# Automated camera stand for culture plates

**Who and why**
A university teaching laboratory photographs culture plates in colour and fluorescence. Students now swap filters by hand, and pictures in a series don't match. We want a copy stand that photographs plates through a motor-driven filter wheel.

**Volume and cost**
- 5 a year, built in the department's small workshop
- Parts and outside work under €1,500, without camera, lens and optical filters

**Must do**
- Hold one filled plate to ANSI/SLAS 1 (127.76 × 85.48 mm, 0.2 kg), all of it in the picture
- Take a plate back to the same place within 2 mm
- Offer four emission filters (50 × 3 mm) and one open place; next place within 1 s
- Let no light reach the lens except through the chosen place
- Give soft white light without glare on the agar
- Excite at 438/30, 500/24 and 585/40 nm through 25 × 3.5 mm filters, over the whole plate, up to 10 s in each minute
- Let staff change filters without removing the camera

**Camera height**
- At least 500 mm of travel, changed a few times a term
- No slip under three times the raised weight: people lean on it

**Must fit**
- Our APS-C camera with 60 mm f/2.8 macro lens: 0.9 kg, 1/4-20 socket, optical axis 42.5 mm from the base, lens 73 mm across
- Computer USB for the wheel: 5 V, 0.5 A
- Our control box: 0.7 A per lamp channel through one 2-way and one 6-way GX12 socket; at most 12 V on the stand

**Limits**
- Bench space 500 mm wide, 450 mm deep, 1.35 m high at every camera height
- 15 kg, so one person can carry it
- Dry indoor laboratory, often darkened

# The design

## What the plate asks of the camera

The plate's long side runs front to back, as does the long side of the picture. With the arm's underside 436 mm above the table, the lens's optical centre is about 450 mm from the plate. An APS-C sensor then sees 22.3 × (450 − 60)/60 = 145 mm by 97 mm, enough for the plate.

The filter must not cut the corners. I take the lens pupil as 21.4 mm across (60/2.8), 67 mm above the filter and 465 mm above the plate. Light from a plate corner, 77 mm off axis, needs a radius of 77 × 67/465 + 10.7 × (1 − 67/465) = 20.3 mm. The 46.5 mm aperture gives 23.2 mm.

I estimate the raised head at 5.6 kg, or 55 N. Three times that is 165 N. Taken wholly on the lens axis, 211 mm in front of the column's centre, it makes 35 N·m.

## Choices that set the layout

| Question | Taken | Rejected | Why it loses |
|---|---|---|---|
| Height | Slide clamped by hand | Motor and lead screw | Height changes a few times a term; a lift spends the budget on a rare move |
| Arm | Beside the column, angles above and below | End-on to the column's front | The column's narrow front has one slot, so four screws would clamp the head and not eight |
| Wheel drive | Roller on a rubber tyre | Motor on the wheel's axis | 72° is 9.6 steps of 7.5°, and the torque is too small |
| Wheel drive | Same | Gear ring | Needs teeth cut on a rim of about 155 mm |
| Wheel case | Pivot 12 mm off centre | Pivot in the centre | The same 29 mm of room for the motor would need a 221 mm case, not 197 mm |

## A head that slides but doesn't slip

The column is 38.1 × 76.2 mm light T-slot profile, 914.4 mm long. Two corner angles hold the arm to its right face with eight 5/16 screws in four double T-nuts. The slot lips are only 2.4 mm thick, so I count on 1 kN per screw. At a friction of 0.15 that holds 8 × 1,000 × 0.15 = 1,200 N against 165 N. The screws lie 61 mm from the group's centre on average, which gives 73 N·m against 35 N·m.

The arm's underside travels from 209 to 800 mm above the table. A T-nut with a set screw, locked in the column's slot, carries the head while the eight screws are slack. It is set lower first to bring the head down, and pushed up afterwards when the head is raised. Until it rests on the nut the head can fall, so a second person must hold it.

The head goes on over the column's top. Were that end left open, someone could push the head off and drop 5.6 kg. A 6.35 mm end plate, held by two 5/16 screws in the column's tapped end, therefore reaches 10 mm out over the upper arm angle and stops it there.

The lens axis lies inside the square of the feet, so the head's weight doesn't tip the stand. A sideways lean does: with the head up, 13 × 9.81 × 140/977 = 18 N at the arm is enough. The table must be tied down to the bench. Still to be worked out are how hard people lean sideways on the head, what pull that puts on the ties, and whether the laboratory lets its bench be drilled for them.

## Keeping the lens over its port

The camera hangs lens down on a 6.35 mm upright. One 1/4-20 screw holds it, and alone it would let the body turn. Two 6 mm dowels, 60 mm apart, carry the body's front edge and square it. A third dowel keys the upright to the head plate, which carries the filter wheel.

## Five places and a small motor

Five 50.6 mm seats on a 47 mm radius leave 4.7 mm between neighbours. The disc is 152.4 mm across and 5 mm thick.

- **Torque needed:** disc and glass are about 0.2 kg at 55 mm, or 0.0006 kg·m². Ramps of 0.1 s to 90°/s need 16 rad/s², or 0.009 N·m, and 72° then takes 0.9 s.
- **Torque given:** a 25 mm can stepper runs at 0.0075 N·m. After driver and roller losses, the 155/8 ratio gives 0.0075 × 0.8 × 0.85 × 19.4 = 0.10 N·m at the disc. Without the ratio it would give 0.006 N·m.
- **Grip:** the motor swings on an arm. A spring of 1.1 N/mm, compressed 4 mm, acts 32 mm from the arm's pivot and the roller 28 mm, so the roller is pressed on with about 5 N. At a friction of 0.5 the tyre passes 5 × 0.5 × 0.077 = 0.19 N·m, above the motor's peak of 0.16 N·m.
- **Position:** a friction drive can creep. A magnet at each place and a Hall switch end every move, so errors don't add up.
- **Supply:** two coils at 0.2 A take 0.4 A of the USB port's 0.5 A. The controller and Hall switches must make do with the other 0.1 A; their draw is still to be added up.

Two 688 bearings carry the disc. Foam closes the gaps at lens, motor and USB socket, and the port adapter ends 0.5 mm above the disc.

## Light from the side

Two white lamps on bought ball heads shine through fabric hoods with diffusers. They stand left of and behind the lens. The left lamp's reflection falls outside the plate, but the rear lamp's falls close to the plate's rear edge, so both can be aimed.

Three LED modules, peaking at 440, 498 and 585 nm, tilt on friction pivots. Their 30° beams are 2 × 430 × tan 15° = 230 mm wide at the plate. The brackets lean them 14° forward, which lands the beam about 30 mm in front of the plate's centre. The farthest corner is then about 105 mm from the beam's axis, against a radius of 115 mm.

## A nest for the largest allowed plate

The standard allows ±0.5 mm on the footprint. The nest's tabs stand 128.3 × 86 mm apart, so the largest plate goes in with only 0.02 mm to spare across. Bent tabs can vary by more than that, so each nest has to be tried with a plate of full size. The tabs must stand farther apart by what trial bends show they vary, as long as the plate's play, measured diagonally, stays within 2 mm. A 4 mm riser lifts the plate above the tabs' bends.

## Made five at a time

No piece needs its own tool at this volume, as long as a stock fin section serves for the heat sinks. Profile and angle are sawn and drilled; flat work is laser-cut.

| Pieces | Material | Process |
|---|---|---|
| Column, arm, legs, foot brackets, angles, heat sinks | 6063-T6 | Sawn extrusion, drilled or tapped as needed |
| Table plate, wheel housing, filter disc, LED bodies | 6061-T6 | Milled |
| Head plate, end plate, upright, hanger, motor arm | 6061-T6 | Laser-cut, then drilled or milled where fits matter |
| Nest, wheel cover, LED rail, link, brackets, retainers, lamp straps | 5052-H32 | Laser-cut, bent where needed |
| Port adapter, hub; axle; roller and axle nut | 6061-T6; stainless 303; brass C360 | Turned |
| Filter rings; nest riser | Acetal; acrylic | Laser-cut |
| Front stop | PETG | Printed |
| Hoods; hoops | Fabric; 301 spring steel | Cut, folded and sewn; bent wire |
| Motor spring; seals and pads | Spring steel; foam | Coiled; cut |
| Wheel board | FR4 | Etched and soldered |

Ball heads, stepper, bearings, tyre, LEDs, collimators, T-nuts and screws are bought.

## Leads that follow the head

Ties on the arm take the pull off the plugs. The leads drop behind the table and lie in loops under the table, which pay out as the head rises. Five plugs end there.

## Building and opening it

Legs, table and column go together first, then the height stop, and the head slides down from the top. The end plate then closes the column. The wheel is built upside down on the bench and screwed under the head plate. The camera goes on after the lamps.

To change a filter, staff remove the wheel's cover from below and undo a knurled nut. The disc slides off, and the filters are changed on the bench.

## Check against the brief

| Target | Verdict |
|---|---|
| Plate held, all of it in the picture | Picture met by calculation: 145 × 97 mm; hold missed for the largest plate, which has only 0.02 mm to spare until the nest is widened |
| Replaced within 2 mm | Not yet shown for the wider nest; the present one leaves the smallest allowed plate 1.04 mm play lengthwise and 1.02 mm across, or √(1.04² + 1.02²) = 1.46 mm diagonally |
| Four filters and an open place | Met |
| Next place within 1 s | Met by calculation: 0.9 s |
| No stray light | To be tested |
| Soft light, no glare | To be tested, the rear lamp first |
| Three excitation bands over the plate | Coverage not yet shown: the farthest corner is only 10 mm inside a nominal 30° beam. Corner light and evenness must be measured, and the brackets' 14° lean reduced if the corners are dark. Heat at 10 s a minute met: 0.7 × 3 × 10/60 = 0.35 W per LED, about 12 K on 60 cm² of aluminium at 5 W/m²K |
| Filters changed with camera in place | Met |
| Height travel 500 mm | Met: 591 mm |
| No slip at 165 N | Met by calculation; the screws must be tight |
| Leaned on without toppling | Missed: with the head up, 18 N sideways is enough to tip the stand |
| Camera and lens fit | Met: 1/4-20 screw, and an upright 42.5 mm from the port's axis, 6 mm clear of the 73 mm lens |
| USB, control box, 12 V | Control box met: the 6-way plug's common contact carries at most 3 × 0.7 = 2.1 A of its 3 A; 12 V met, as no lead carries more; USB open until the controller's draw is known |
| Bench space | Met: 392 mm wide, about 375 mm deep with cables, 1,186 mm high with head up and screen open; with the head low, the slack leads must be tucked under the table |
| 15 kg | Met by estimate: about 13 kg |
| €1,500 | Not costed; hand-set height, sawn profile and the roller drive serve it, but parts and outside work must be priced before release |

I accept these trade-offs:

- A height change means loosening eight screws, and takes two people.
- The light column sways more with the head high, so the pause before an exposure needs testing there.
- The side hood sags on its elastic cuff.

## A stand that can still topple

The bench ties and wider nest aren't yet in the model that follows. Both hold up its release: the nest's width also sets its riser and its screw holes in the table plate.

design.py (build123d, millimetres) builds the pieces and their assembly, and ends with product, the parts list, where each made piece names the folder of its shop programs. Its other words: bodies: what moves as one, the first standing still; joins: how the copies of a body hold; joints: a tree, each at 0 in the pose drawn; stops: copies that meet at the end of a range; couples: gears, screws, belts and cables; springs: their two ends; cables: drawn only; order: each copy with the way it comes from, and how far; show: about six seconds of the product at work; carries: the load of its use; yearly: how many are made in a year; spec: the ratings, loads, sizes and flows of such a product; drives: what moves each axis; tools: tool points with their payload. Part 1 of 4:

FILE: design.py
"""A copy stand that photographs culture plates through a motor-driven filter wheel."""

import math
from collections import namedtuple

from build123d import *


# T-slot profile, 15 series inch: slots for 5/16-18 screws on a 38.1 pitch
CELL = 38.1
SLOT_W, SLOT_R, CORE_D, PROFILE_R = 8.1, 0.8, 6.7, 2
GROOVES, GROOVE_R = (9.2, 16), 0.6
Profile = namedtuple("Profile", "lip deep room floor void pocket")  # void: a quarter of the hollow between two cells
HEAVY = Profile(3.7, 12, 21, 8, [(12.3, 3.5), (0, 15.5)], 0)
LIGHT = Profile(2.4, 13, 23, 8.7, [(13, 4.35), (5.5, 11.85), (5.5, 16.65)], 3.75)  # column and legs
POCKET_AT = 15.2

# Threads (diameter, pitch), heads (diameter, height, key) and clearance holes
UNC_1_4, UNC_5_16, UNC_3_8 = (6.35, 1.27), (7.94, 1.411), (9.53, 1.588)
M2, M2_5, M3, M4, M5, M8_FINE = (2, 0.4), (2.5, 0.45), (3, 0.5), (4, 0.7), (5, 0.8), (8, 0.75)
CAP_1_4, CAP_5_16, CAP_3_8, BUTTON_5_16 = (9.5, 6.35, 4.76), (11.9, 7.94, 6.35), (14.3, 9.53, 7.94), (17.5, 4.2, 4.76)
CLEAR_M2, CLEAR_M3, CLEAR_M4, CLEAR_1_4, CLEAR_5_16, CLEAR_3_8 = 2.4, 3.4, 4.5, 6.8, 8.8, 10.5
SINK_M3 = 6.8  # countersink for ISO 10642
SLOT_SCREW_L, SHORT_SCREW_L, LONG_SCREW_L, LEG_SCREW_L, BASE_SCREW_L = 17.5, 15.9, 22.2, 38.1, 22.2
CAMERA_SCREW_L, SWIVEL_SCREW_L = 19.05, 12.7
T_NUT_L, T_NUT_W, T_NUT_T, T_NUT_RIB = 17, 16, 6.8, 1.2
DOUBLE_NUT_L = T_NUT_L + CELL
WASHER_3_8, WASHER_5_16, WASHER_1_4, WASHER_M4 = (10.3, 20.6, 1.6), (8.4, 16, 1.6), (6.7, 12.7, 1.6), (4.3, 9, 0.8)

# Stock
PLATE_T, SHEET_T, SHEET_R, THIN_T = 6.35, 3.04, 4, 1.52

# Table
TABLE_W, TABLE_T, EDGE_BREAK = 317.5, 12.7, 0.4
LEG_L, LEG_TAP = 152.4, 29
FOOT_D, FOOT_H, FOOT_STUD = 30, 12, 19
LEG_AT = (TABLE_W - CELL) / 2
TABLE_Z = FOOT_H + LEG_L + TABLE_T
FRONT_Y = -TABLE_W / 2

# Column and its foot brackets
COLUMN_L, COLUMN_TAP, END_REACH = 914.4, 15, 10  # the end plate reaches out over the upper arm angle, so the head can't leave the column
BRACKET_H, BRACKET_OUT, BRACKET_ROOT, BRACKET_TOE = 133, 50.8, 15.5, 6  # the floor-mount section that the profile's maker stocks
BRACKET_ROWS, BRACKET_SEAT, BRACKET_SPOT_D = (76.2, 114.3), 7.5, 22
BRACKET_BOLT = BRACKET_OUT - CELL / 2
COLUMN_X, COLUMN_Y = -TABLE_W / 2 + BRACKET_OUT + CELL / 2, TABLE_W / 2 - CELL
COLUMN_RIGHT = COLUMN_X + CELL / 2

# Arm, its corner angles, head plate and camera upright
ARM_L, ARM_GAP, ARM_HEIGHT = 317.5, 7.25, 436
ARM_LEFT = COLUMN_RIGHT + ARM_GAP
ARM_X, ARM_RIGHT = ARM_LEFT + CELL, ARM_LEFT + 2 * CELL
ARM_Z = TABLE_Z + ARM_HEIGHT  # underside
ARM_MID, ARM_TOP = ARM_Z + CELL / 2, ARM_Z + CELL
ANGLE_LEG, ANGLE_W, ANGLE_ROWS = 76.2, 71.4, (CELL / 2, 3 * CELL / 2)
HEAD_RISE = COLUMN_L - ARM_HEIGHT - CELL - ANGLE_LEG
HEAD_DROP = ARM_HEIGHT - ANGLE_LEG - BRACKET_H
CATCH_L, CATCH_HOLE, CATCH_SCREW_L = 20, 14, 12.7  # height stop: a nut locked in the column's slot carries the head while its clamp screws are slack
CATCH_HEIGHT = ARM_HEIGHT - CELL - DOUBLE_NUT_L / 2
CATCH_DROP = CATCH_HEIGHT - CATCH_L - (sum(BRACKET_ROWS) + DOUBLE_NUT_L) / 2
CAMERA_BASE = 42.5  # from the base plate to the optical axis
LENS_X, LENS_Y = ARM_RIGHT + PLATE_T + CAMERA_BASE, -90
PLATE_HALF = LENS_Y - FRONT_Y
PLATE_NOSE, PLATE_NOSE_HALF, PLATE_OPENING = 30, 44, 50
PLATE_BOLTS = (-56, 26)  # along the arm, from the optical axis
UPRIGHT_H, UPRIGHT_SHOULDER, UPRIGHT_TOP_HALF, UPRIGHT_BOLT = 127, 76.2, 34, 40
MOUNT_RISE = 71  # the lens mount, above the arm's underside
TRIPOD_Z, CAMERA_FRONT = 27, 3  # the 1/4-20 socket to ISO 1222, and the body's front, behind the lens mount
PIN_D, PIN_L, PIN_PRESS, PIN_AWAY = 6, 16, 0.02, 30  # the camera's front edge rests on two dowels
PIN_NOTCH_W, PIN_NOTCH_H = 6.2, 13  # a third dowel keys the upright to the head plate

# Camera: y along its width, x to its top, z to its back
SHELL_ROWS = [(-60, 30, 5, 51), (-PIN_AWAY, 32, CAMERA_FRONT, 51), (0, 32, CAMERA_FRONT, 51), (PIN_AWAY, 30.5, CAMERA_FRONT, 51), (50, 26, 8, 50), (55, 20, 14, 45)]  # y, top, front, back
GRIP_ROWS = [(-78, 4.5, 4), (-76.5, 1.8, -4), (-72, 0, -10), (-62, 0, -13), (-51, 0, -11), (-44, 1.5, -3), (-41, 4, 6)]  # y, inset, front
GRIP_TOP, GRIP_BACK, GRIP_HEEL, GRIP_BROW = 30, 54, 47, 21
PRISM_ROWS = [(22, 31, -1, 50), (31, 29, -4, 52), (37, 25, -7, 53), (42, 22, -12, 53), (48.5, 18, -9, 51), (52.5, 12, 5, 44)]  # x, half width, front, back
DIAL_AT, DIAL_D, DIAL_TOP = (-46, 37), 21, 39.5
CARD_DOOR, DC_LEAD_AT, DC_LEAD_D, USB_PORT_AT = (-18, 39, 27, 21), (-35, 24), 3.5, (-8, 28)
GRIP_RUBBER, GRIP_SCREWS, BATTERY_DOOR = (-36.5, 21, 16, 7), [(-27, 24), (9, 20)], (-38, 20, 38)  # from, to, edge, corner; x, z; x, from, to
SEAM_W, SEAM_DEEP = 0.8, 0.5
BAYONET_D, BAYONET_LUG_D, BAYONET_L, BAYONET_TURN = 50, 54, 5, 60  # EF-S mount
SCREEN_HINGE, SCREEN_X, SCREEN_W, SCREEN_L, SCREEN_T, KNUCKLE_W = (45, 55), -14.5, 55, 83, 8, 24
DISPLAY_W, DISPLAY_L = 45, 67
LENS_L, LENS_D, LENS_FRONT_D, LENS_THREAD = 69, 73, 66, 52  # M52 x 0.75 filter thread
FOCUS_FROM, FOCUS_TO, FOCUS_SEAT_D, FOCUS_RIBS = 30, 45, 68, 90
GLASS_D, FRONT_GLASS, GROUP_Z, REAR_WALL = 30, (-57, -53), (-38, -26), -10  # inner focusing
SEAL_D, SEAL_T = 60, 3
FERRITE_D, FERRITE_L, FERRITE_LEAN, FERRITE_AT = 17, 28, (27, 20, 0), (0, -150, 21)

# Filter wheel: z from its underside, x toward the port
CASE_D, CASE_H, CASE_WALL, CASE_FLOOR = 197, 22, 4, 3
CASE_TURN, PORT_AT, PIVOT_AT = -12, 59, 12
COVER_D, COVER_PLAY, COVER_PORT_D, COVER_HOLE_R = 194, 0.4, 61, 34
KEY_ANGLE, KEY_FLAT = 72, 1.2  # a flat lets the cover into its recess one way only
THUMB_R, THUMB_N, THUMB_BOSS_D, THUMB_D, THUMB_H, THUMB_L, THUMB_TAP = 92, 5, 8, 10, 6, 8, 7
ROOM_R = 3.5
CEILING = CASE_H - CASE_FLOOR
ADAPTER_D, ADAPTER_T, ADAPTER_BORE, ADAPTER_SPIGOT, ADAPTER_PLAY = 76, 6.15, 46, 2, 0.1
CASE_BOLT_R, CASE_BOLTS_FROM, PLATE_BOLT_R, PLATE_BOLTS_FROM = 31, 60, 34, 72  # the head plate's screws lie outside the light seal
DISC_D, DISC_T, DISC_Z = 152.4, 5, 6.5
BAFFLE_GAP = 0.5  # the adapter reaches down to the disc, so the lens sees only through the filter
BAFFLE_L = CASE_H - DISC_Z - DISC_T - BAFFLE_GAP
PLACES, FILTERS, FILTER_D, FILTER_T, FILTER_PLAY, APERTURE_D = 5, 4, 50, 3, 0.6, 46.5
FILTER_R = PORT_AT - PIVOT_AT
PAD_T, PAD_ROOM = 1.5, 1  # foam behind each filter, squeezed by a third
RING_D, RING_T, RING_BOLT_R, RING_EAR_D = 53.5, 1, 28.5, 5.6
TYRE_FREE, TYRE_BORE, TYRE_CORD, TYRE_GROOVE_W, TYRE_SQUEEZE = 144, 150, 2.5, 3, 0.45
MAGNET_D, MAGNET_T, MAGNET_HOLE_D = 3, 2, 3.1
STATION_R, HOME_R, HALL_ANGLE = 70, 60, 252  # a magnet stands under a Hall switch whenever a filter is on the axis; an inner one marks the first
HUB_D, HUB_FLANGE_D, HUB_FLANGE_T, HUB_BOLT_R, HUB_LIP, HUB_LIP_BORE, HUB_PLAY = 22, 34, 2, 14.2, 1, 14, 0.03
BEARING_BORE, BEARING_D, BEARING_W, BEARING_Z, BEARING_PRESS = 8, 16, 5, 6.8, 0.01  # two 688 in an M7 seat; the hub hangs on its lip
BEARING_TOP = BEARING_Z + 2 * BEARING_W
AXLE_COLLAR_D, AXLE_REGISTER, AXLE_TAP, AXLE_PLAY = 10.4, 0.6, 7.5, 0.01  # the bearings slide off by hand
RELIEF_D, RELIEF_W, RELIEF_Z = 6.9, 1.5, 6.3  # where the axle's thread ends
NUT_D, NUT_T, NUT_BOSS_H = 20, 2.6, 0.8  # knurled; its boss bears on the inner ring alone
MOTOR_D, MOTOR_H, MOTOR_PLATE, MOTOR_EARS = 25, 12.5, 0.8, 32
MOTOR_SHAFT, MOTOR_SHAFT_L, SHAFT_PLAY, SHAFT_FLAT = 3, 8.5, 0.02, 0.5
MOTOR_Z, MOTOR_ANGLE, MOTOR_LEAD_ANGLE = 12.5, 162, 35
MOTOR_IN, MOTOR_OUT = 0.75, 1.75  # the can's room in its opening: the roller never reaches the disc's rim, and swings clear of the tyre
COLLAR_D, COLLAR_BORE = 32, 22.6  # foam that grips the motor's can and keeps light out round it
ROLLER_D, ROLLER_L, ROLLER_SCREW_Z = 8, 7, 2  # its set screw lies below the tyre's track
TYRE_D = TYRE_BORE + 2 * TYRE_CORD
MOTOR_AWAY = (TYRE_D + ROLLER_D) / 2 - TYRE_SQUEEZE
POST_D, POST_TAP = 7, 4.7
ROCKER_L, ROCKER_T, ROCKER_EYE_D, ROCKER_BACK, ROCKER_HEEL, ROCKER_THROAT, ROCKER_GAP = 28, 5.9, 9, 14, 10, 5.5, 24  # the arm on which the motor swings
SHOULDER_D, SHOULDER_L, SHOULDER_THREAD_L, SHOULDER_NECK, SHOULDER_HEAD, SHOULDER_TAP = 4, 6, 7, (2.2, 1.5), (7, 3, 2), 8.6  # its pivot
ROCKER_Z = MOTOR_Z - ROCKER_T
COIL_D, COIL_WIRE, COIL_TURNS, COIL_FREE, COIL_FITTED = 3.8, 0.45, 10, 18, 14  # 1.1 N/mm: it presses the roller on with 4.9 N
COIL_SEAT, COIL_HOLE_D, COIL_BOSS_D, COIL_SCREW_L, COIL_TAP = 8.5, 4.2, 10, 6, 8  # it goes in through the wall, behind a set screw
COIL_ASIDE, COIL_Z = PIVOT_AT * math.sin(math.radians(MOTOR_ANGLE)), ROCKER_Z + ROCKER_T / 2
PLUG_GRIP = 0.04
USB_ANGLE, USB_W, USB_H, USB_L, USB_FACE, USB_NOTCH_W, USB_NOTCH_H = 224, 12, 11, 16.5, 98, 13.4, 15.4  # USB type B
USB_SEAL_W, USB_SEAL_T, USB_SEAL_BACK = 3, 1, 1  # foam tape keeps light out round the socket
USB_LUG_AT, USB_LUG_D = (10.35, 6.02), 2.3  # from the socket's face
BOARD_T, BOARD_Z, BOARD_R, BOARD_INNER, BOARD_SIDES = 1.6, 16.3, 93.5, 50, (-33, 42)
BOARD_TONGUE = ((38, -46), (30, 22))  # corner and size: it carries the Hall switches
BOARD_HOLES, BOARD_HOLE_D = [(82, -20), (82, 20), (55, 36)], 2.2
HEADER_AT, HEADER_W, HEADER_L, HEADER_H = (71, 34), 12, 7.6, 4.8  # JST PH, 5 ways

# White lamps: x from the swivel's ball along its stem, z away from the sample
SWIVEL_D, SWIVEL_H, BALL_D, BALL_Z, STEM_D, NOTCH_W, KNOB_Z = 28, 26.5, 18, 20, 5, 8, 12
PAN_H, PAN_SPIGOT_D, PAN_SPIGOT_H, PAN_COLLAR_D, PAN_COLLAR_T, SWIVEL_TAP = 4, 12, 9, 16, 2, 8
PLATFORM_D, PLATFORM_FROM, PLATFORM_TO, STUD_L = 24, 16, 23, 7  # 1/4-20 stud
STUD_NUT = (9.5, 3.2)  # locks the strap on the stud
LAMP_ANGLE_LEG, LAMP_ANGLE_H, LAMP_ANGLE_Y, LAMP_ANGLE_BOLT, LAMP_ANGLE_SPARE = 50.8, 44.45, -80, 30, (12.5, 9.5, 5)
SIDE_OUT, SIDE_Z, SIDE_TILT = 42, 18, 29
HANGER_W, HANGER_L, HANGER_Y, HANGER_DROP, REAR_TILT = 25.4, 82.5, 103, 44, 32
STRAP_W, STRAP_UP, STRAP_FOOT = 20, 26, 20.5
LAMP_LEAD_D, BUSH_AT, BUSH_HOLE_D, BUSH_EAR_D = 5, (12, 17), 8, 14  # an ear behind the strap grips the lead's sheath
BUSH_HEAD_D, BUSH_HEAD_T, BUSH_NOSE = 10, 2.5, 4
LAMP_X, SINK_L, SINK_W, SINK_H, SINK_BASE, SINK_TOP = -48, 66, 34, 15, 5, -21
SINK_RIB, SINK_FIN, SINK_FIN_AT = 12, 1.6, 11.5
STAR_D, STAR_T, STAR_NOTCH_R, STAR_NOTCH_D, LEAD_HOLE_D = 20, 1.6, 9.5, 3.2, 2.5
SLEEVE_WALL, SLEEVE_GRIP, SLEEVE_PROUD = 0.5, 0.1, 1  # silicone sleeves in the lead holes
STRAP_BOLTS, CORE_TIE_AT = (STAR_NOTCH_R, 2.5), -25
CUFF_TOP, CUFF_H, CUFF_T, CUFF_GATHER, CUFF_GRIP, NECK_Z = -14, 30, 1, 1.3, 0.15, -32
CLOTH_T, SEAM_ALLOWANCE, SIDE_SAG = 1, 6, 17  # the hood is sewn from four panels of coated cloth
HOOD_H, HOOD_NECK, HOOD_MOUTH = 72, (77, 40.4), (91, 74.5)  # length, width
END_FLARE, SIDE_FLARE = [math.degrees(math.atan2((mouth - neck) / 2, HOOD_H)) for neck, mouth in zip(HOOD_NECK, HOOD_MOUTH)]
DIFFUSER_DEPTH, DIFFUSER_T, DIFFUSER_R = 72.2, 0.5, 5
BAND_FROM, BAND_STITCH, BAND_T, BAND_LIP = 36, 52, 0.8, 1.2  # a band binds the mouth, and the flap closes it
HOOP_WIRE, HOOP_R, HOOP_GAP = 1.6, 4, 0.5  # a wire in the hem keeps the mouth square
FLAP_W, FLAP_L, FLAP_T, FLAP_UP, FLAP_OPEN = 34, 27, 2, 4, 6

# Fluorescence lamps
RAIL_Y, RAIL_END, RAIL_Z, RAIL_H, RAIL_FLANGE, RAIL_BOLTS = 24, 187, TABLE_Z + 454, 66, 48, (14, 36)
LED_PIVOTS = [(109, TABLE_Z + 452, 9), (149, TABLE_Z + 449, 18), (195, TABLE_Z + 447, 27)]  # x, z, inward tilt
LINK_AT, LINK_W, PIVOT_HOLE_D, CLINCH_HOLE_D, SPACER_D, SPACER_L = (172, TABLE_Z + 470), 18, 4.2, 5.4, 15, 10
SPRING_D, SPRING_BORE, SPRING_T, SPRING_FREE, SPRING_FITTED = 8, 4.2, 0.4, 0.6, 0.45  # disc spring DIN 2093 A 8, 210 N
EAR_W, EAR_UP, EAR_DROP, SHELF_BEND = 24, 26, 10, 104
SHELF_W, SHELF_REACH, SHELF_ASIDE, SHELF_YAW, SHELF_LEAD_D = 33, 22, 12, 12, 4.2
LED_BODY_W, LED_BODY_H, LED_BODY_R, LED_BORE, LED_BOLT_PITCH = 30, 16, 1.5, 21, 22.5
EXCITER_D, EXCITER_T, EXCITER_PLAY, RETAINER_BORE, COLLIMATOR_H = 25, 3.5, 0.4, 22, 10.6
CUSHION_BORE, CUSHION_CORD, CUSHION_ROOM = 23, 1, 0.8  # O-ring behind the exciter
LED_RANGES = [(-20, 51), (-24, 51), (-39, 53)]  # until a neighbour or the link's screw is met
LED_AIMS = (-1, -5, -9)  # onto the middle of the plate
STRIP_AT, STRIP_WAYS, STRIP_PITCH, STRIP_W, STRIP_H = (66, TABLE_Z + 474), 6, 8, 16.5, 13  # a strip for 2.5 mm2
STRIP_FIX, STRIP_HOLE_D, STRIP_SEAT, STRIP_WEB = 16, 2.7, 6.4, 2.5  # M2.5 heads sit on top of the poles, between their towers
POLE_Z, POLE_D, POLE_BORE, CLAMP_AT, CLAMP_HEAD_D, CLAMP_TOP = 3.4, 4.4, 2.8, 4.2, 4, 11.5

# Nest for a microplate to ANSI/SLAS 1, 127.76 x 85.48
NEST_W, NEST_L = 86, 128.3  # between the tabs' straight flanks, where the plate stands
NEST_T, RISER_T, RISER_RIM = THIN_T, 4, 2  # the riser lies in the nest and lifts the plate above the bends
TAB_W, TAB_L, FRONT_TAB_L, TAB_BEND, TAB_IN, TAB_ROOM = 9.5, 15, 11, 78, 8, 0.5
TAB_OUT = NEST_T * math.tan(math.radians(TAB_BEND / 2)) + RISER_T / math.tan(math.radians(TAB_BEND))  # from a tab's root to its flank
FLOOR_W, FLOOR_L = NEST_W - 2 * TAB_OUT, NEST_L - 2 * TAB_OUT
NEST_EARS, NEST_EAR_OUT, NEST_EAR_ROOT, NEST_EAR_TIP, NEST_BOLT_OUT = ((-1, 10), (1, -22)), 13, 44, 22, 6
STOP_W, STOP_H, STOP_T, STOP_BARREL_D, STOP_RISE = 41, 16, 3, 14, 4
TAPE_W, TAPE_T, TAPE_L, TAPE_AT, CUFF_TAPE_AT = 20, 0.2, 19, 32, 11

# Cable ties take the pull off plugs, terminals and solder joints
TIE_W, TIE_T, TIE_HOLE, TIE_EYE_T = 3.6, 1.2, 4.4, 1.8
TIE_HEAD_L, TIE_HEAD_W, TIE_HEAD_H = 6.4, 8.8, 4.6
CORE_BUNDLE = 2.5  # drawn tight on a lamp's two cores
SADDLE, LEFT_BUNDLE, RIGHT_BUNDLE, LEFT_TIE_Y, RIGHT_TIE_Y = (12, 20, 4), 9.5, 10, 10, 145  # ties on the arm

# Each cable lies in a loop under the table that pays out as the head rises
FLOOR_LANES, SLACK_W, SLACK_L, PLUGS_Y = [(-108, 4), (68, 4), (-64, 5), (-20, 7.5), (24, 7.5)], 32, 170, 40  # x, height of the plug's axis

BOTTOM = (Align.CENTER, Align.CENTER, Align.MIN)
TOP = (Align.CENTER, Align.CENTER, Align.MAX)
LEFT, RIGHT, FRONT, BACK, DOWN, UP = (-1, 0, 0), (1, 0, 0), (0, -1, 0), (0, 1, 0), (0, 0, -1), (0, 0, 1)
OVER = Rot(180, 0, 0)


def frame(origin, z, x):
    return Plane(origin, x_dir=x, z_dir=z).location


def polar(radius, angle, centre=(0, 0)):
    return centre[0] + radius * math.cos(math.radians(angle)), centre[1] + radius * math.sin(math.radians(angle))


def circle_of(count, radius, start=0, centre=(0, 0)):
    return [polar(radius, start + k * 360 / count, centre) for k in range(count)]


def corners(width, length):
    return [(x * width / 2, y * length / 2) for x, y in ((1, 1), (-1, 1), (-1, -1), (1, -1))]


def near(shapes, *points):
    return [shapes.sort_by_distance(p)[0] for p in points]


def rims(piece, z, d):
    """The round edges of one diameter at one height."""
    return piece.edges().filter_by(GeomType.CIRCLE).filter_by(lambda edge: math.isclose(2 * edge.radius, d) and abs(edge.arc_center.Z - z) < 1e-6)


def half_section(*points):
    """The half section, as (radius, z), of a round piece."""
    with BuildSketch(Plane.XZ) as section:
        Polygon(*points, align=None)
    return section.sketch


# Hole patterns that two pieces share
LEG_SPOTS = corners(2 * LEG_AT, 2 * LEG_AT)
BASE_SPOTS = [(COLUMN_X + side * (CELL / 2 + BRACKET_BOLT), COLUMN_Y + row * CELL / 2) for side, row in ((1, 1), (1, -1), (-1, -1))]
NEST_SPOTS = [(side * (NEST_W / 2 + NEST_BOLT_OUT), y) for side, y in NEST_EARS]
PLATE_SLOT_SPOTS = [(ARM_X - LENS_X + side * CELL / 2, y) for side in (-1, 1) for y in PLATE_BOLTS]
PLATE_PORT_SPOTS = circle_of(3, PLATE_BOLT_R, PLATE_BOLTS_FROM + CASE_TURN)
CASE_PORT_SPOTS = circle_of(3, CASE_BOLT_R, CASE_BOLTS_FROM, (PORT_AT, 0))
ADAPTER_SPOTS = circle_of(3, CASE_BOLT_R, CASE_BOLTS_FROM) + circle_of(3, PLATE_BOLT_R, PLATE_BOLTS_FROM)
COVER_PORT_SPOTS = circle_of(3, COVER_HOLE_R, CASE_BOLTS_FROM, (PORT_AT, 0))
UPRIGHT_SPOTS = [(side * y, z) for y, z in ((UPRIGHT_BOLT, CELL / 2), (CELL / 2, CELL + ANGLE_ROWS[0])) for side in (-1, 1)]
TRIPOD_SPOT, KEY_PIN_SPOT = (0, MOUNT_RISE + TRIPOD_Z), (ARM_RIGHT - LENS_X + PIN_D / 2, 0)
PIN_SPOTS = [(side * PIN_AWAY, MOUNT_RISE + CAMERA_FRONT - PIN_D / 2) for side in (-1, 1)]
THUMB_SPOTS = circle_of(THUMB_N, THUMB_R, 180)
MOTOR_SPOT = polar(MOTOR_AWAY, MOTOR_ANGLE, (PIVOT_AT, 0))
MOTOR_OPENING = polar((MOTOR_OUT - MOTOR_IN) / 2, MOTOR_ANGLE, MOTOR_SPOT)
EAR_SPOTS = [(0, side * MOTOR_EARS / 2) for side in (-1, 1)]
ROCKER_POST, COIL_BOSS = polar(ROCKER_L, MOTOR_ANGLE - 90, MOTOR_SPOT), polar(THUMB_R, MOTOR_ANGLE)
BOARD_POSTS = [polar(y, USB_ANGLE - 90, polar(x, USB_ANGLE)) for x, y in BOARD_HOLES]
FILTER_SPOTS = circle_of(PLACES, FILTER_R)
RING_SPOTS = [spot for k, centre in enumerate(FILTER_SPOTS) for spot in circle_of(3, RING_BOLT_R, 180 + k * 360 / PLACES, centre)]
HUB_SPOTS = circle_of(3, HUB_BOLT_R, 180 / PLACES)
STATION_SPOTS, HOME_SPOT = circle_of(PLACES, STATION_R, HALL_ANGLE), polar(HOME_R, HALL_ANGLE)
LED_SPOTS = corners(LED_BOLT_PITCH, LED_BOLT_PITCH)
SINK_SPOTS = [(x, 0) for x in (*STRAP_BOLTS, -STAR_NOTCH_R)]
SINK_LEADS = [polar(STAR_NOTCH_R, a) for a in (120, 240)]
TIED_CORES = (TIE_HOLE + TIE_HEAD_H + CORE_BUNDLE / 2, (TIE_HEAD_L + TIE_T + CORE_BUNDLE) / 2)  # beside and above the tie's screw
RAIL_X = ARM_RIGHT + SHEET_R + SHEET_T  # where the rail's bend ends
STRIP_SPOTS = [(STRIP_AT[0] - RAIL_X + side * STRIP_FIX, RAIL_Z - STRIP_AT[1]) for side in (-1, 1)]
POLE_SPOTS = [((k - (STRIP_WAYS - 1) / 2) * STRIP_PITCH, 0) for k in range(STRIP_WAYS)]
CLAMP_SPOTS = [(x, side * CLAMP_AT) for x, _ in POLE_SPOTS for side in (-1, 1)]
RAIL_PIVOTS = [(x - RAIL_X, RAIL_Z - z) for x, z, _ in LED_PIVOTS[:2]]
LINK_REACH = Vector(LED_PIVOTS[2][0] - LINK_AT[0], 0, LED_PIVOTS[2][1] - LINK_AT[1])


# Bent sheet: a base in the XY plane, and flanges whose roots point out along their own x
Flange = namedtuple("Flange", "root width angle outline")
Sheet = namedtuple("Sheet", "base flanges thickness radius")


def beyond_bend(root, angle, thickness=SHEET_T, radius=SHEET_R):
    """The frame of a flange: x runs on from the bend, z = 0 is its outer face."""
    return root * Pos(0, 0, radius + thickness) * Rot(0, -angle, 0) * Pos(0, 0, -radius - thickness)


def folded(sheet):
    with BuildPart() as piece:
        extrude(sheet.base, sheet.thickness, dir=UP)
        for flange in sheet.flanges:
            with BuildSketch(Plane(flange.root * Plane.YZ.location)):
                Rectangle(flange.width, sheet.thickness, align=(Align.CENTER, Align.MIN))
            revolve(axis=Axis((0, 0, sheet.radius + sheet.thickness), FRONT).located(flange.root), revolution_arc=flange.angle)
            leg = beyond_bend(flange.root, flange.angle, sheet.thickness, sheet.radius)
            extrude(leg * flange.outline, sheet.thickness, dir=Plane(leg).z_dir)
    return piece.part


# Frame
def slot_section(profile):
    """One T-slot, open toward +y, in a cell about the origin."""
    face, bevel = CELL / 2, (profile.room - profile.floor) / 2
    half = [(SLOT_W / 2, face + 1), (SLOT_W / 2, face - profile.lip), (profile.room / 2, face - profile.lip), (profile.room / 2, face - profile.deep + bevel), (profile.floor / 2, face - profile.deep)]
    with BuildSketch() as slot:
        Polygon(*[(-x, y) for x, y in half], *reversed(half), align=None)
        fillet(slot.vertices(), SLOT_R)
        with Locations(*[(side * x, face) for side in (-1, 1) for x in GROOVES]):
            Circle(GROOVE_R)
    return slot.sketch


def profile_section(cells, profile):
    slot = slot_section(profile)
    centres = [(k - (cells - 1) / 2) * CELL for k in range(cells)]
    upper = profile.void + [(-x, y) for x, y in reversed(profile.void) if x]
    with BuildSketch() as section:
        RectangleRounded(cells * CELL, CELL, PROFILE_R)
        with Locations(*[Location((x, 0), turn) for x in centres for turn in (0, 180)], Location((centres[0], 0), 90), Location((centres[-1], 0), -90)):
            add(slot, mode=Mode.SUBTRACT)
        with Locations(*[(x, 0) for x in centres]):
            Circle(CORE_D / 2, mode=Mode.SUBTRACT)
        if profile.pocket:
            with Locations(*corners(2 * (centres[-1] + POCKET_AT), 2 * POCKET_AT)):
                RectangleRounded(profile.pocket, profile.pocket, SLOT_R, mode=Mode.SUBTRACT)
        if cells > 1:
            with BuildSketch(mode=Mode.SUBTRACT) as void:
                Polygon(*upper, *[(-x, -y) for x, y in upper], align=None)
                fillet(void.vertices(), PROFILE_R)
    return section.sketch


def make_column():
    with BuildPart() as column:
        extrude(profile_section(2, LIGHT), COLUMN_L)
        with Locations(*[(side * CELL / 2, 0, COLUMN_L) for side in (-1, 1)]):
            Hole(UNC_5_16[0] / 2, COLUMN_TAP)
    return column.part


def end_plate_outline():
    with BuildSketch() as outline:
        with Locations((-CELL / 2, 0)):
            Rectangle(CELL + END_REACH, 2 * CELL, align=(Align.MIN, Align.CENTER))
        fillet(outline.vertices(), PROFILE_R)
        with Locations(*[(0, side * CELL / 2) for side in (-1, 1)]):
            Circle(CLEAR_5_16 / 2, mode=Mode.SUBTRACT)
    return outline.sketch


def make_end_plate():
    with BuildPart() as plate:
        extrude(end_plate_outline(), PLATE_T)
    return plate.part


def make_arm():
    with BuildPart() as arm:
        extrude(profile_section(2, HEAVY), ARM_L)
    return arm.part


def make_leg():
    with BuildPart() as leg:
        extrude(profile_section(1, LIGHT), LEG_L)
        with Locations(Pos(0, 0, LEG_L), OVER):
            Hole(UNC_5_16[0] / 2, LEG_TAP)
    return leg.part


def make_table_plate():
    with BuildPart() as table:
        Box(TABLE_W, TABLE_W, TABLE_T, align=TOP)
        chamfer(table.edges().group_by(Axis.Z)[-1], EDGE_BREAK)
        with Locations(*LEG_SPOTS):
            Hole(CLEAR_5_16 / 2)
        with Locations(*BASE_SPOTS):
            Hole(UNC_3_8[0] / 2)
        with Locations((LENS_X, LENS_Y)), Locations(*NEST_SPOTS):
            Hole(M4[0] / 2)
    return table.part


def foot_bracket_section():
    with BuildSketch() as section:
        Polygon((0, 0), (BRACKET_OUT, 0), (BRACKET_OUT, BRACKET_TOE), (PLATE_T, BRACKET_ROOT), (PLATE_T, BRACKET_H), (0, BRACKET_H), align=None)
        fillet(near(section.vertices(), (PLATE_T, BRACKET_ROOT), (PLATE_T, BRACKET_H)), 5)
        fillet(near(section.vertices(), (BRACKET_OUT, BRACKET_TOE)), 3)
    return section.sketch


def make_foot_bracket():
    with BuildPart() as bracket:
        extrude(Plane.XZ * foot_bracket_section(), CELL, both=True)
        with Locations(Plane.YZ), Locations(*[(side * CELL / 2, z) for side in (-1, 1) for z in BRACKET_ROWS]):
            Hole(CLEAR_5_16 / 2)
        with Locations(*[(BRACKET_BOLT, side * CELL / 2, BRACKET_SEAT) for side in (-1, 1)]):
            Cylinder(BRACKET_SPOT_D / 2, BRACKET_ROOT, align=BOTTOM, mode=Mode.SUBTRACT)
            Hole(CLEAR_3_8 / 2)
    return bracket.part


def angle_section(leg):
    with BuildSketch() as section:
        Polygon((0, 0), (leg, 0), (leg, PLATE_T), (PLATE_T, PLATE_T), (PLATE_T, leg), (0, leg), align=None)
        fillet(near(section.vertices(), (leg, PLATE_T), (PLATE_T, leg)), 5)
        fillet(near(section.vertices(), (PLATE_T, PLATE_T)), 2.5)
    return section.sketch


def make_arm_angle():
    with BuildPart() as angle:
        extrude(Plane.XZ * angle_section(ANGLE_LEG), ANGLE_W / 2, both=True)
        with Locations(Plane.YZ), Locations(*[(side * CELL / 2, z) for side in (-1, 1) for z in ANGLE_ROWS]):
            Hole(CLEAR_5_16 / 2)
        with Locations(*[(ARM_GAP + x, side * CELL / 2) for side in (-1, 1) for x in ANGLE_ROWS]):
            Hole(CLEAR_5_16 / 2)
    return angle.part


def make_camera_angle():
    with BuildPart() as angle:
        extrude(Plane.XZ * angle_section(ANGLE_LEG), ANGLE_W / 2, both=True)
        with Locations(Plane.YZ):
            with Locations(*[(side * CELL / 2, ANGLE_ROWS[0]) for side in (-1, 1)]):
                Hole(CLEAR_5_16 / 2)
            with Locations((0, TRIPOD_SPOT[1] - CELL)):
                Hole(CLEAR_1_4 / 2)
        with Locations(*[(x, side * CELL / 2) for side in (-1, 1) for x in ANGLE_ROWS]):
            Hole(CLEAR_5_16 / 2)
    return angle.part


def head_plate_outline():
    half = [(ARM_LEFT - LENS_X, PLATE_HALF), (ARM_RIGHT - LENS_X, PLATE_HALF), (PLATE_NOSE, PLATE_NOSE_HALF)]
    with BuildSketch() as outline:
        Polygon(*[(x, -y) for x, y in half], *reversed(half), align=None)
    return outline.sketch


def make_head_plate():
    with BuildPart() as plate:
        extrude(head_plate_outline(), PLATE_T)
        Hole(PLATE_OPENING / 2)
        with Locations(*PLATE_SLOT_SPOTS):
            Hole(CLEAR_5_16 / 2)
        with Locations(KEY_PIN_SPOT):
            Hole((PIN_D - PIN_PRESS) / 2)
        with Locations((0, 0, PLATE_T)), Locations(*PLATE_PORT_SPOTS):
            CounterSinkHole(CLEAR_M3 / 2, SINK_M3 / 2, counter_sink_angle=90)
    return plate.part


def upright_outline():
    half = [(PLATE_HALF, 0), (PLATE_HALF, UPRIGHT_SHOULDER), (UPRIGHT_TOP_HALF, UPRIGHT_H)]
    with BuildSketch() as outline:
        Polygon(*half, *[(-x, y) for x, y in reversed(half)], align=None)
        SlotOverall(2 * PIN_NOTCH_H, PIN_NOTCH_W, rotation=90, mode=Mode.SUBTRACT)
    return outline.sketch


def make_camera_upright():
    with BuildPart() as upright:
        extrude(upright_outline(), PLATE_T)
        with Locations(*UPRIGHT_SPOTS):
            Hole(CLEAR_5_16 / 2)
        with Locations(TRIPOD_SPOT):
            Hole(CLEAR_1_4 / 2)
        with Locations(*PIN_SPOTS):
            Hole((PIN_D - PIN_PRESS) / 2)
    return upright.part


# Nest
def nest_floor(width, length):
    out = NEST_EAR_OUT + (NEST_W - width) / 2
    with BuildSketch() as floor:
        Rectangle(width, length)
        for side, y in NEST_EARS:
            with Locations((side * width / 2, y)):
                Polygon((0, -side * NEST_EAR_ROOT / 2), (side * out, -side * NEST_EAR_TIP / 2), (side * out, side * NEST_EAR_TIP / 2), (0, side * NEST_EAR_ROOT / 2), align=None)
        with Locations(*NEST_SPOTS):
            Circle(CLEAR_M4 / 2, mode=Mode.SUBTRACT)
    return floor.sketch


def tab_outline(length):
    with BuildSketch() as tab:
        Rectangle(length - TAB_W / 2, TAB_W, align=(Align.MIN, Align.CENTER))
        with Locations((length - TAB_W / 2, 0)):
            Circle(TAB_W / 2)
        Rectangle(TAB_W, TAB_W, align=(Align.MAX, Align.CENTER), mode=Mode.SUBTRACT)
    return tab.sketch


def nest_sheet():
    ends = [Flange(Location((x, y), 90 if y > 0 else -90), TAB_W, TAB_BEND, tab_outline(TAB_L if y > 0 else FRONT_TAB_L)) for x, y in corners(NEST_W - 2 * TAB_IN, FLOOR_L)]
    sides = [Flange(Location((x, y), 0 if x > 0 else 180), TAB_W, TAB_BEND, tab_outline(TAB_L)) for x, y in corners(FLOOR_W, NEST_L - 3 * TAB_IN)]
    return Sheet(nest_floor(FLOOR_W, FLOOR_L), ends + sides, NEST_T, NEST_T)


def make_nest():
    return folded(nest_sheet())


def riser_outline():
    """It carries the plate's skirt all round, is notched for the tabs, and reaches the front stop."""
    with BuildSketch() as outline:
        add(nest_floor(NEST_W + 2 * RISER_RIM, NEST_L + 2 * RISER_RIM))
        Rectangle(NEST_W + 2 * RISER_RIM, PLATE_HALF, align=(Align.CENTER, Align.MAX))
        with Locations(*[tab.root * Pos(-TAB_ROOM, 0) for tab in nest_sheet().flanges]):
            RectangleRounded(TAB_L, TAB_W + 2 * TAB_ROOM, TAB_ROOM, align=(Align.MIN, Align.CENTER), mode=Mode.SUBTRACT)
    return outline.sketch


def make_nest_riser():
    with BuildPart() as riser:
        extrude(riser_outline(), RISER_T)
    return riser.part


def front_stop_section():
    with BuildSketch() as section:
        RectangleRounded(STOP_W, STOP_T, 1, align=(Align.CENTER, Align.MAX))
        Circle(STOP_BARREL_D / 2, align=(Align.CENTER, Align.MAX))
        fillet(section.vertices().filter_by(lambda v: abs(v.X) < STOP_BARREL_D / 2 and abs(v.Y + STOP_T) < 0.01), 1.5)
    return section.sketch


def make_front_stop():
    with BuildPart() as stop:
        extrude(front_stop_section(), STOP_H)
        with BuildSketch(Plane.XY.offset(STOP_H / 2)), Locations((0, -STOP_BARREL_D / 2)):  # the seam round the barrel
            Circle(STOP_BARREL_D / 2 + 1)
            Circle((STOP_BARREL_D - SEAM_DEEP) / 2, mode=Mode.SUBTRACT)
            Rectangle(STOP_W, STOP_W, align=(Align.CENTER, Align.MIN), mode=Mode.SUBTRACT)
        extrude(amount=SEAM_W, mode=Mode.SUBTRACT)
    return stop.part


def make_tape_tab():
    with BuildPart() as tape:
        Box(TAPE_W, TAPE_T, TAPE_L, align=(Align.CENTER, Align.MAX, Align.MAX))
    return tape.part


# Filter wheel
def case_room():
    """The room inside the housing, round the bosses of the cover's screws and of the motor's spring."""
    with BuildSketch() as room:
        Circle(CASE_D / 2 - CASE_WALL)
        with Locations(*THUMB_SPOTS):
            Circle(THUMB_BOSS_D / 2, mode=Mode.SUBTRACT)
        with Locations(COIL_BOSS):
            Circle(COIL_BOSS_D / 2, mode=Mode.SUBTRACT)
        fillet(room.vertices().filter_by(lambda v: any(math.dist((v.X, v.Y), p) < THUMB_BOSS_D for p in (*THUMB_SPOTS, COIL_BOSS)) and math.hypot(v.X, v.Y) > THUMB_R), ROOM_R)
    return room.sketch


def keyed_round(d):
    with BuildSketch() as shape:
        Circle(d / 2)
        with Locations(Rot(0, 0, KEY_ANGLE) * Pos(d / 2, 0)):
            Rectangle(2 * KEY_FLAT, d, mode=Mode.SUBTRACT)
    return shape.sketch


def make_wheel_housing():
    with BuildPart() as housing:
        Cylinder(CASE_D / 2, CASE_H, align=BOTTOM)
        extrude(keyed_round(COVER_D + COVER_PLAY), SHEET_T, mode=Mode.SUBTRACT)  # the rim round the cover keeps light out
        chamfer(housing.edges().group_by(Axis.Z)[0], EDGE_BREAK)
        extrude(case_room(), CEILING, mode=Mode.SUBTRACT)
        for posts, z in (([ROCKER_POST], ROCKER_Z + SHOULDER_L), (BOARD_POSTS, BOARD_Z)):
            with Locations((0, 0, z)), Locations(*posts):
                Cylinder(POST_D / 2, CEILING - z, align=BOTTOM)
        with Locations(Rot(0, 0, USB_ANGLE) * Pos(CASE_D / 2, 0, 0)):
            Box(3 * CASE_WALL, USB_NOTCH_W, USB_NOTCH_H, align=BOTTOM, mode=Mode.SUBTRACT)
        with Locations(MOTOR_OPENING):
            Hole((MOTOR_D + MOTOR_IN + MOTOR_OUT) / 2)
        with Locations((PORT_AT, 0)):
            Hole(PLATE_OPENING / 2)
        with Locations(Pos(PIVOT_AT, 0, CEILING) * OVER):
            CounterBoreHole(CLEAR_M3 / 2, (AXLE_COLLAR_D + ADAPTER_PLAY) / 2, AXLE_REGISTER)
        with Locations(*[Pos(x, y, CEILING) * OVER for x, y in CASE_PORT_SPOTS]):
            CounterSinkHole(CLEAR_M3 / 2, SINK_M3 / 2, counter_sink_angle=90)
        with Locations((0, 0, SHEET_T)), Locations(*THUMB_SPOTS):
            Cylinder(M3[0] / 2, THUMB_TAP, align=BOTTOM, mode=Mode.SUBTRACT)
        with Locations((*ROCKER_POST, ROCKER_Z + SHOULDER_L)):
            Cylinder(M3[0] / 2, SHOULDER_TAP, align=BOTTOM, mode=Mode.SUBTRACT)
        with Locations(Rot(0, 0, MOTOR_ANGLE) * frame((CASE_D / 2, 0, COIL_Z), RIGHT, UP)):
            CounterBoreHole(COIL_HOLE_D / 2, M5[0] / 2, COIL_TAP, 2 * COIL_TAP)
        with Locations(*[(x, y, BOARD_Z) for x, y in BOARD_POSTS]):
            Cylinder(M2[0] / 2, POST_TAP, align=BOTTOM, mode=Mode.SUBTRACT)
    return housing.part


def cover_outline():
    with BuildSketch() as outline:
        add(keyed_round(COVER_D))
        with Locations((PORT_AT, 0)):
            Circle(COVER_PORT_D / 2, mode=Mode.SUBTRACT)
        with Locations(*THUMB_SPOTS):
            Circle(CLEAR_M3 / 2, mode=Mode.SUBTRACT)
    return outline.sketch


def make_wheel_cover():
    with BuildPart() as cover:
        extrude(cover_outline(), SHEET_T)
        with Locations(Pos(PIVOT_AT, 0, 0) * OVER):
            CounterSinkHole(CLEAR_M3 / 2, SINK_M3 / 2, counter_sink_angle=90)
        with Locations(*COVER_PORT_SPOTS):
            Hole(M2[0] / 2)  # for a hood on the port
    return cover.part


def adapter_profile():
    bore, spigot, rim, lead = ADAPTER_BORE / 2, (PLATE_OPENING - ADAPTER_PLAY) / 2, ADAPTER_D / 2, EDGE_BREAK
    low, high = -BAFFLE_L, ADAPTER_T + ADAPTER_SPIGOT
    return [(bore, low), (spigot - lead, low), (spigot, low + lead), (spigot, 0), (rim, 0), (rim, ADAPTER_T), (spigot, ADAPTER_T), (spigot, high - lead), (spigot - lead, high), (bore, high)]


def make_port_adapter():
    with BuildPart() as adapter:
        revolve(half_section(*adapter_profile()), Axis.Z)
        with Locations(*ADAPTER_SPOTS):
            Hole(M3[0] / 2)
    return adapter.part


def make_light_seal():
    with BuildPart() as seal:
        Cylinder(SEAL_D / 2, SEAL_T, align=BOTTOM)
        Hole(PLATE_OPENING / 2)
    return seal.part


def make_motor_seal():
    with BuildPart() as seal:
        Cylinder(COLLAR_D / 2, SEAL_T, align=BOTTOM)
        Hole(COLLAR_BORE / 2)
    return seal.part


def make_usb_seal():
    with BuildPart() as seal:
        with BuildSketch(Plane.YZ.offset(-USB_SEAL_BACK)), Locations((0, USB_H / 2)):
            RectangleRounded(USB_W + 2 * USB_SEAL_T, USB_H + 2 * USB_SEAL_T, USB_SEAL_T)
            Rectangle(USB_W, USB_H, mode=Mode.SUBTRACT)
        extrude(amount=-USB_SEAL_W)
    return seal.part


def make_filter_pad():
    with BuildPart() as pad:
        Cylinder((FILTER_D + FILTER_PLAY / 2) / 2, PAD_T, align=BOTTOM)
        Hole(APERTURE_D / 2)
    return pad.part


def make_filter_disc():
    with BuildPart() as disc:
        Cylinder(DISC_D / 2, DISC_T, align=BOTTOM)
        with BuildSketch(Plane.XZ), Locations((TYRE_BORE / 2, DISC_T / 2)):
            Rectangle(TYRE_CORD, TYRE_GROOVE_W, align=(Align.MIN, Align.CENTER))
        revolve(axis=Axis.Z, mode=Mode.SUBTRACT)
        Hole(HUB_D / 2)
        with Locations(*[Pos(x, y, 0) * OVER for x, y in FILTER_SPOTS]):
            CounterBoreHole(APERTURE_D / 2, (FILTER_D + FILTER_PLAY) / 2, FILTER_T + PAD_ROOM)
        with Locations(*RING_SPOTS, *HUB_SPOTS):
            Hole(M2[0] / 2)
        with Locations(*STATION_SPOTS, HOME_SPOT):
            Hole(MAGNET_HOLE_D / 2)
        chamfer(rims(disc, 0, FILTER_D + FILTER_PLAY), EDGE_BREAK)
    return disc.part


def filter_ring_outline():
    ears = circle_of(3, RING_BOLT_R, 180)
    with BuildSketch() as ring:
        Circle(RING_D / 2)
        with Locations(*ears):
            Circle(RING_EAR_D / 2)
            Circle(CLEAR_M2 / 2, mode=Mode.SUBTRACT)
        Circle(APERTURE_D / 2, mode=Mode.SUBTRACT)
    return ring.sketch


def make_filter_ring():
    with BuildPart() as ring:
        extrude(filter_ring_outline(), RING_T)
    return ring.part


def hub_profile():
    seat, pilot, flange, lead = (BEARING_D - BEARING_PRESS) / 2, (HUB_D - HUB_PLAY) / 2, HUB_FLANGE_D / 2, EDGE_BREAK
    floor = BEARING_TOP - DISC_Z
    return [(seat + lead, 0), (pilot - lead, 0), (pilot, lead), (pilot, DISC_T), (flange, DISC_T), (flange, DISC_T + HUB_FLANGE_T), (pilot, DISC_T + HUB_FLANGE_T),
            (pilot, floor + HUB_LIP), (HUB_LIP_BORE / 2, floor + HUB_LIP), (HUB_LIP_BORE / 2, floor), (seat, floor), (seat, lead)]


def make_hub():
    with BuildPart() as hub:
        revolve(half_section(*hub_profile()), Axis.Z)
        with Locations(*HUB_SPOTS):
            Hole(CLEAR_M2 / 2)
    return hub.part


def axle_profile():
    seat, collar, relief, top, lead = (BEARING_BORE - AXLE_PLAY) / 2, AXLE_COLLAR_D / 2, RELIEF_D / 2, CEILING + AXLE_REGISTER, EDGE_BREAK
    return [(0, SHEET_T), (seat - lead, SHEET_T), (seat, SHEET_T + lead), (seat, RELIEF_Z), (relief, RELIEF_Z), (relief, RELIEF_Z + RELIEF_W), (seat, RELIEF_Z + RELIEF_W),
            (seat, BEARING_TOP), (collar, BEARING_TOP), (collar, top - lead / 2), (collar - lead / 2, top), (0, top)]


def make_axle():
    with BuildPart() as axle:
        revolve(half_section(*axle_profile()), Axis.Z)
        with Locations((0, 0, CEILING + AXLE_REGISTER), Pos(0, 0, SHEET_T) * OVER):
            Hole(M3[0] / 2, AXLE_TAP)
        Hole((M3[0] - M3[1]) / 2)
    return axle.part


def make_axle_nut():
    with BuildPart() as nut:
        Cylinder(NUT_D / 2, NUT_T, align=BOTTOM)
        Cylinder(AXLE_COLLAR_D / 2, NUT_T + NUT_BOSS_H, align=BOTTOM)
        chamfer(rims(nut, NUT_T, NUT_D), EDGE_BREAK)
        Hole(M8_FINE[0] / 2)
    return nut.part


def make_drive_roller():
    with BuildPart() as roller:
        Cylinder(ROLLER_D / 2, ROLLER_L, align=BOTTOM)
        chamfer(roller.edges().filter_by(GeomType.CIRCLE), EDGE_BREAK)
        with Locations((0, 0, ROLLER_L)):
            CounterSinkHole(MOTOR_SHAFT / 2, MOTOR_SHAFT / 2 + EDGE_BREAK, counter_sink_angle=90)
        with Locations(frame((0, 0, ROLLER_SCREW_Z), RIGHT, UP)):
            Cylinder(M2[0] / 2, ROLLER_D, align=BOTTOM, mode=Mode.SUBTRACT)
    return roller.part


def motor_arm_outline():
    """It runs from its pivot round behind the roller, and carries the motor's two ears."""
    edge, tip = POST_D / 2, (MOTOR_EARS + POST_D) / 2
    with BuildSketch() as outline:
        Polygon((-edge, -ROCKER_L), (edge, -ROCKER_L), (ROCKER_BACK, -ROCKER_HEEL), (ROCKER_BACK, ROCKER_HEEL), (edge, tip), (-edge, tip), align=None)
        with Locations((ROCKER_THROAT, 0)):
            Rectangle(MOTOR_D, ROCKER_GAP, align=(Align.MAX, Align.CENTER), mode=Mode.SUBTRACT)
        fillet(outline.vertices(), 2)
        with Locations((0, -ROCKER_L)):
            Circle(ROCKER_EYE_D / 2)
    return outline.sketch


def make_motor_arm():
    with BuildPart() as arm:
        extrude(motor_arm_outline(), ROCKER_T)
        with Locations((0, -ROCKER_L)):
            Hole(SHOULDER_D / 2)
        with Locations(*EAR_SPOTS):
            Hole(M2[0] / 2)
        with Locations(frame((COIL_SEAT, COIL_ASIDE, ROCKER_T / 2), RIGHT, UP)):
            Cylinder(COIL_HOLE_D / 2, ROCKER_BACK, align=BOTTOM, mode=Mode.SUBTRACT)
    return arm.part


def make_motor_spring():
    return make_ring(COIL_D - 2 * COIL_WIRE, COIL_D, COIL_FITTED)


def board_outline():
    with BuildSketch() as outline:
        Circle(BOARD_R)
        with Locations((BOARD_INNER, BOARD_SIDES[0])):
            Rectangle(BOARD_R, BOARD_SIDES[1] - BOARD_SIDES[0], align=Align.MIN, mode=Mode.INTERSECT)
        with Locations(BOARD_TONGUE[0]):
            Rectangle(*BOARD_TONGUE[1], align=Align.MIN)
        fillet(outline.vertices().filter_by(lambda v: v.Y < 0 and math.hypot(v.X, v.Y) < BOARD_R - 1), 2)
    return outline.sketch


def make_wheel_board():
    with BuildPart() as board:
        extrude(board_outline(), BOARD_T)
        with Locations(*BOARD_HOLES):
            Hole(BOARD_HOLE_D / 2)
        with Locations(*[(USB_FACE - USB_LUG_AT[0], side * USB_LUG_AT[1]) for side in (-1, 1)]):
            Hole(USB_LUG_D / 2)
    return board.part


def make_stepper_can():
    with BuildPart() as can:
        with BuildSketch():
            Circle(MOTOR_D / 2)
            SlotCenterToCenter(MOTOR_EARS, POST_D, rotation=90)
            with Locations(*EAR_SPOTS):
                Circle(CLEAR_M2 / 2, mode=Mode.SUBTRACT)
        extrude(amount=MOTOR_PLATE)
        Cylinder(MOTOR_D / 2, MOTOR_PLATE + MOTOR_H, align=BOTTOM)
        chamfer(can.edges().group_by(Axis.Z)[-1], 0.6)
        Cylinder(3, 1, align=TOP)
        with Locations(Rot(0, 0, MOTOR_LEAD_ANGLE) * Pos(MOTOR_D / 2, 0, 3.3)):
            Box(5, 8, 4)  # terminal block
        Cylinder(MOTOR_SHAFT / 2 + 0.02, 2 * MOTOR_H, mode=Mode.SUBTRACT)
    return can.part


def make_stepper_shaft():
    with BuildPart() as shaft:
        with Locations((0, 0, -MOTOR_SHAFT_L)):
            Cylinder((MOTOR_SHAFT - SHAFT_PLAY) / 2, MOTOR_SHAFT_L + MOTOR_H, align=BOTTOM)
        chamfer(shaft.edges().group_by(Axis.Z)[0], 0.2)
        with Locations((MOTOR_SHAFT / 2, 0, -MOTOR_SHAFT_L)):
            Box(2 * SHAFT_FLAT, MOTOR_SHAFT, ROLLER_L - 1, align=BOTTOM, mode=Mode.SUBTRACT)
    return shaft.part


def make_usb_socket():
    with BuildPart() as socket:
        Box(USB_L, USB_W, USB_H, align=(Align.MAX, Align.CENTER, Align.MIN))
        extrude(Plane.YZ * Pos(0, USB_H / 2) * usb_b_section(-PLUG_GRIP), -9, mode=Mode.SUBTRACT)
    return socket.part

def usb_b_section(play=0):
    with BuildSketch() as section:
        Rectangle(8 + play, 7.3 + play)
        chamfer(section.vertices().group_by(Axis.Y)[-1], 1.4)
    return section.sketch


def make_usb_b_plug():
    with BuildPart() as plug:
        with BuildSketch(Plane.YZ.offset(3)):
            RectangleRounded(11.5, 10.5, 2)
        extrude(amount=22)
        with BuildSketch(Plane.YZ.offset(25)):
            RectangleRounded(11.5, 10.5, 2)
        with BuildSketch(Plane.YZ.offset(33)):
            RectangleRounded(7.5, 7.5, 3)
        loft()
        with BuildSketch(Plane.YZ.offset(15)):  # the seam of the moulding
            Rectangle(USB_L, USB_L)
            RectangleRounded(11.5 - SEAM_DEEP, 10.5 - SEAM_DEEP, 2, mode=Mode.SUBTRACT)
        extrude(amount=SEAM_W, mode=Mode.SUBTRACT)
        extrude(Plane.YZ.offset(-9) * usb_b_section(), 12)
        with Locations(Plane.YZ), Locations(*[(0, 0, 34 + 2 * k) for k in range(3)]):  # ribs of the bend relief
            Cylinder(3.4, 1.2)
        with Locations(Plane.YZ.offset(33)):
            Cylinder(2.7, 7, align=BOTTOM)
    return plug.part


def make_motor_header():
    with BuildPart() as header:
        Box(HEADER_W, HEADER_L, HEADER_H, align=BOTTOM)
        with Locations((0, HEADER_L / 2, HEADER_H / 2)):
            Box(HEADER_W - 1.2, 5, HEADER_H - 1.2, align=(Align.CENTER, Align.MAX, Align.CENTER), mode=Mode.SUBTRACT)
            Box(1.6, 5, HEADER_H, align=(Align.CENTER, Align.MAX, Align.MIN), mode=Mode.SUBTRACT)  # keyway
    return header.part


def make_motor_plug():
    with BuildPart() as plug:
        with Locations((0, HEADER_L / 2, HEADER_H / 2)):
            Box(HEADER_W - 1.2 + PLUG_GRIP, 5, HEADER_H - 1.2 + PLUG_GRIP, align=(Align.CENTER, Align.MAX, Align.CENTER))
            Box(1.4, 5, HEADER_H / 2, align=(Align.CENTER, Align.MAX, Align.MIN))
            Box(HEADER_W - 0.2, 2, HEADER_H - 0.4, align=(Align.CENTER, Align.MIN, Align.CENTER))
    return plug.part


# Camera and lens
def grip_section(inset, front):
    base = -CAMERA_BASE - 2 + inset
    with BuildSketch() as section:
        Polygon((base, front + 1), (GRIP_BROW - inset, front), (GRIP_TOP - inset, front + 20), (GRIP_TOP - inset, GRIP_BACK - inset), (0, GRIP_BACK - inset), (base, GRIP_HEEL - inset), align=None)
        fillet(section.vertices(), 6)
    return section.sketch


def grip_body(sunk=0):
    with BuildPart() as body:
        loft([Plane.XZ.offset(-y - sunk) * grip_section(inset + sunk, front + sunk) for y, inset, front in GRIP_ROWS])
    return body.part


def camera_grip():
    """The hand grip, with the seam round its rubber."""
    start, end, edge, corner = GRIP_RUBBER
    with BuildPart() as seam:
        with BuildSketch(Plane.XZ.offset(1 - GRIP_ROWS[0][0])), Locations(((start + end) / 2, edge - GRIP_BACK / 2)):
            RectangleRounded(end - start, GRIP_BACK, corner)
            RectangleRounded(end - start - 2 * SEAM_W, GRIP_BACK - 2 * SEAM_W, corner - SEAM_W, mode=Mode.SUBTRACT)
        extrude(amount=GRIP_ROWS[0][0] - GRIP_ROWS[4][0])
        add(grip_body(SEAM_DEEP), mode=Mode.SUBTRACT)
    with BuildPart() as grip:
        add(grip_body())
        add(seam.part, mode=Mode.SUBTRACT)
    return grip.part


def bayonet_section(play=0):
    with BuildSketch() as section:
        with PolarLocations(0, 3):
            Rectangle(BAYONET_LUG_D, 16 + 2 * play, align=(Align.MIN, Align.CENTER))
        Circle(BAYONET_LUG_D / 2 + play, mode=Mode.INTERSECT)
        Circle(BAYONET_D / 2 + play)
    return section.sketch
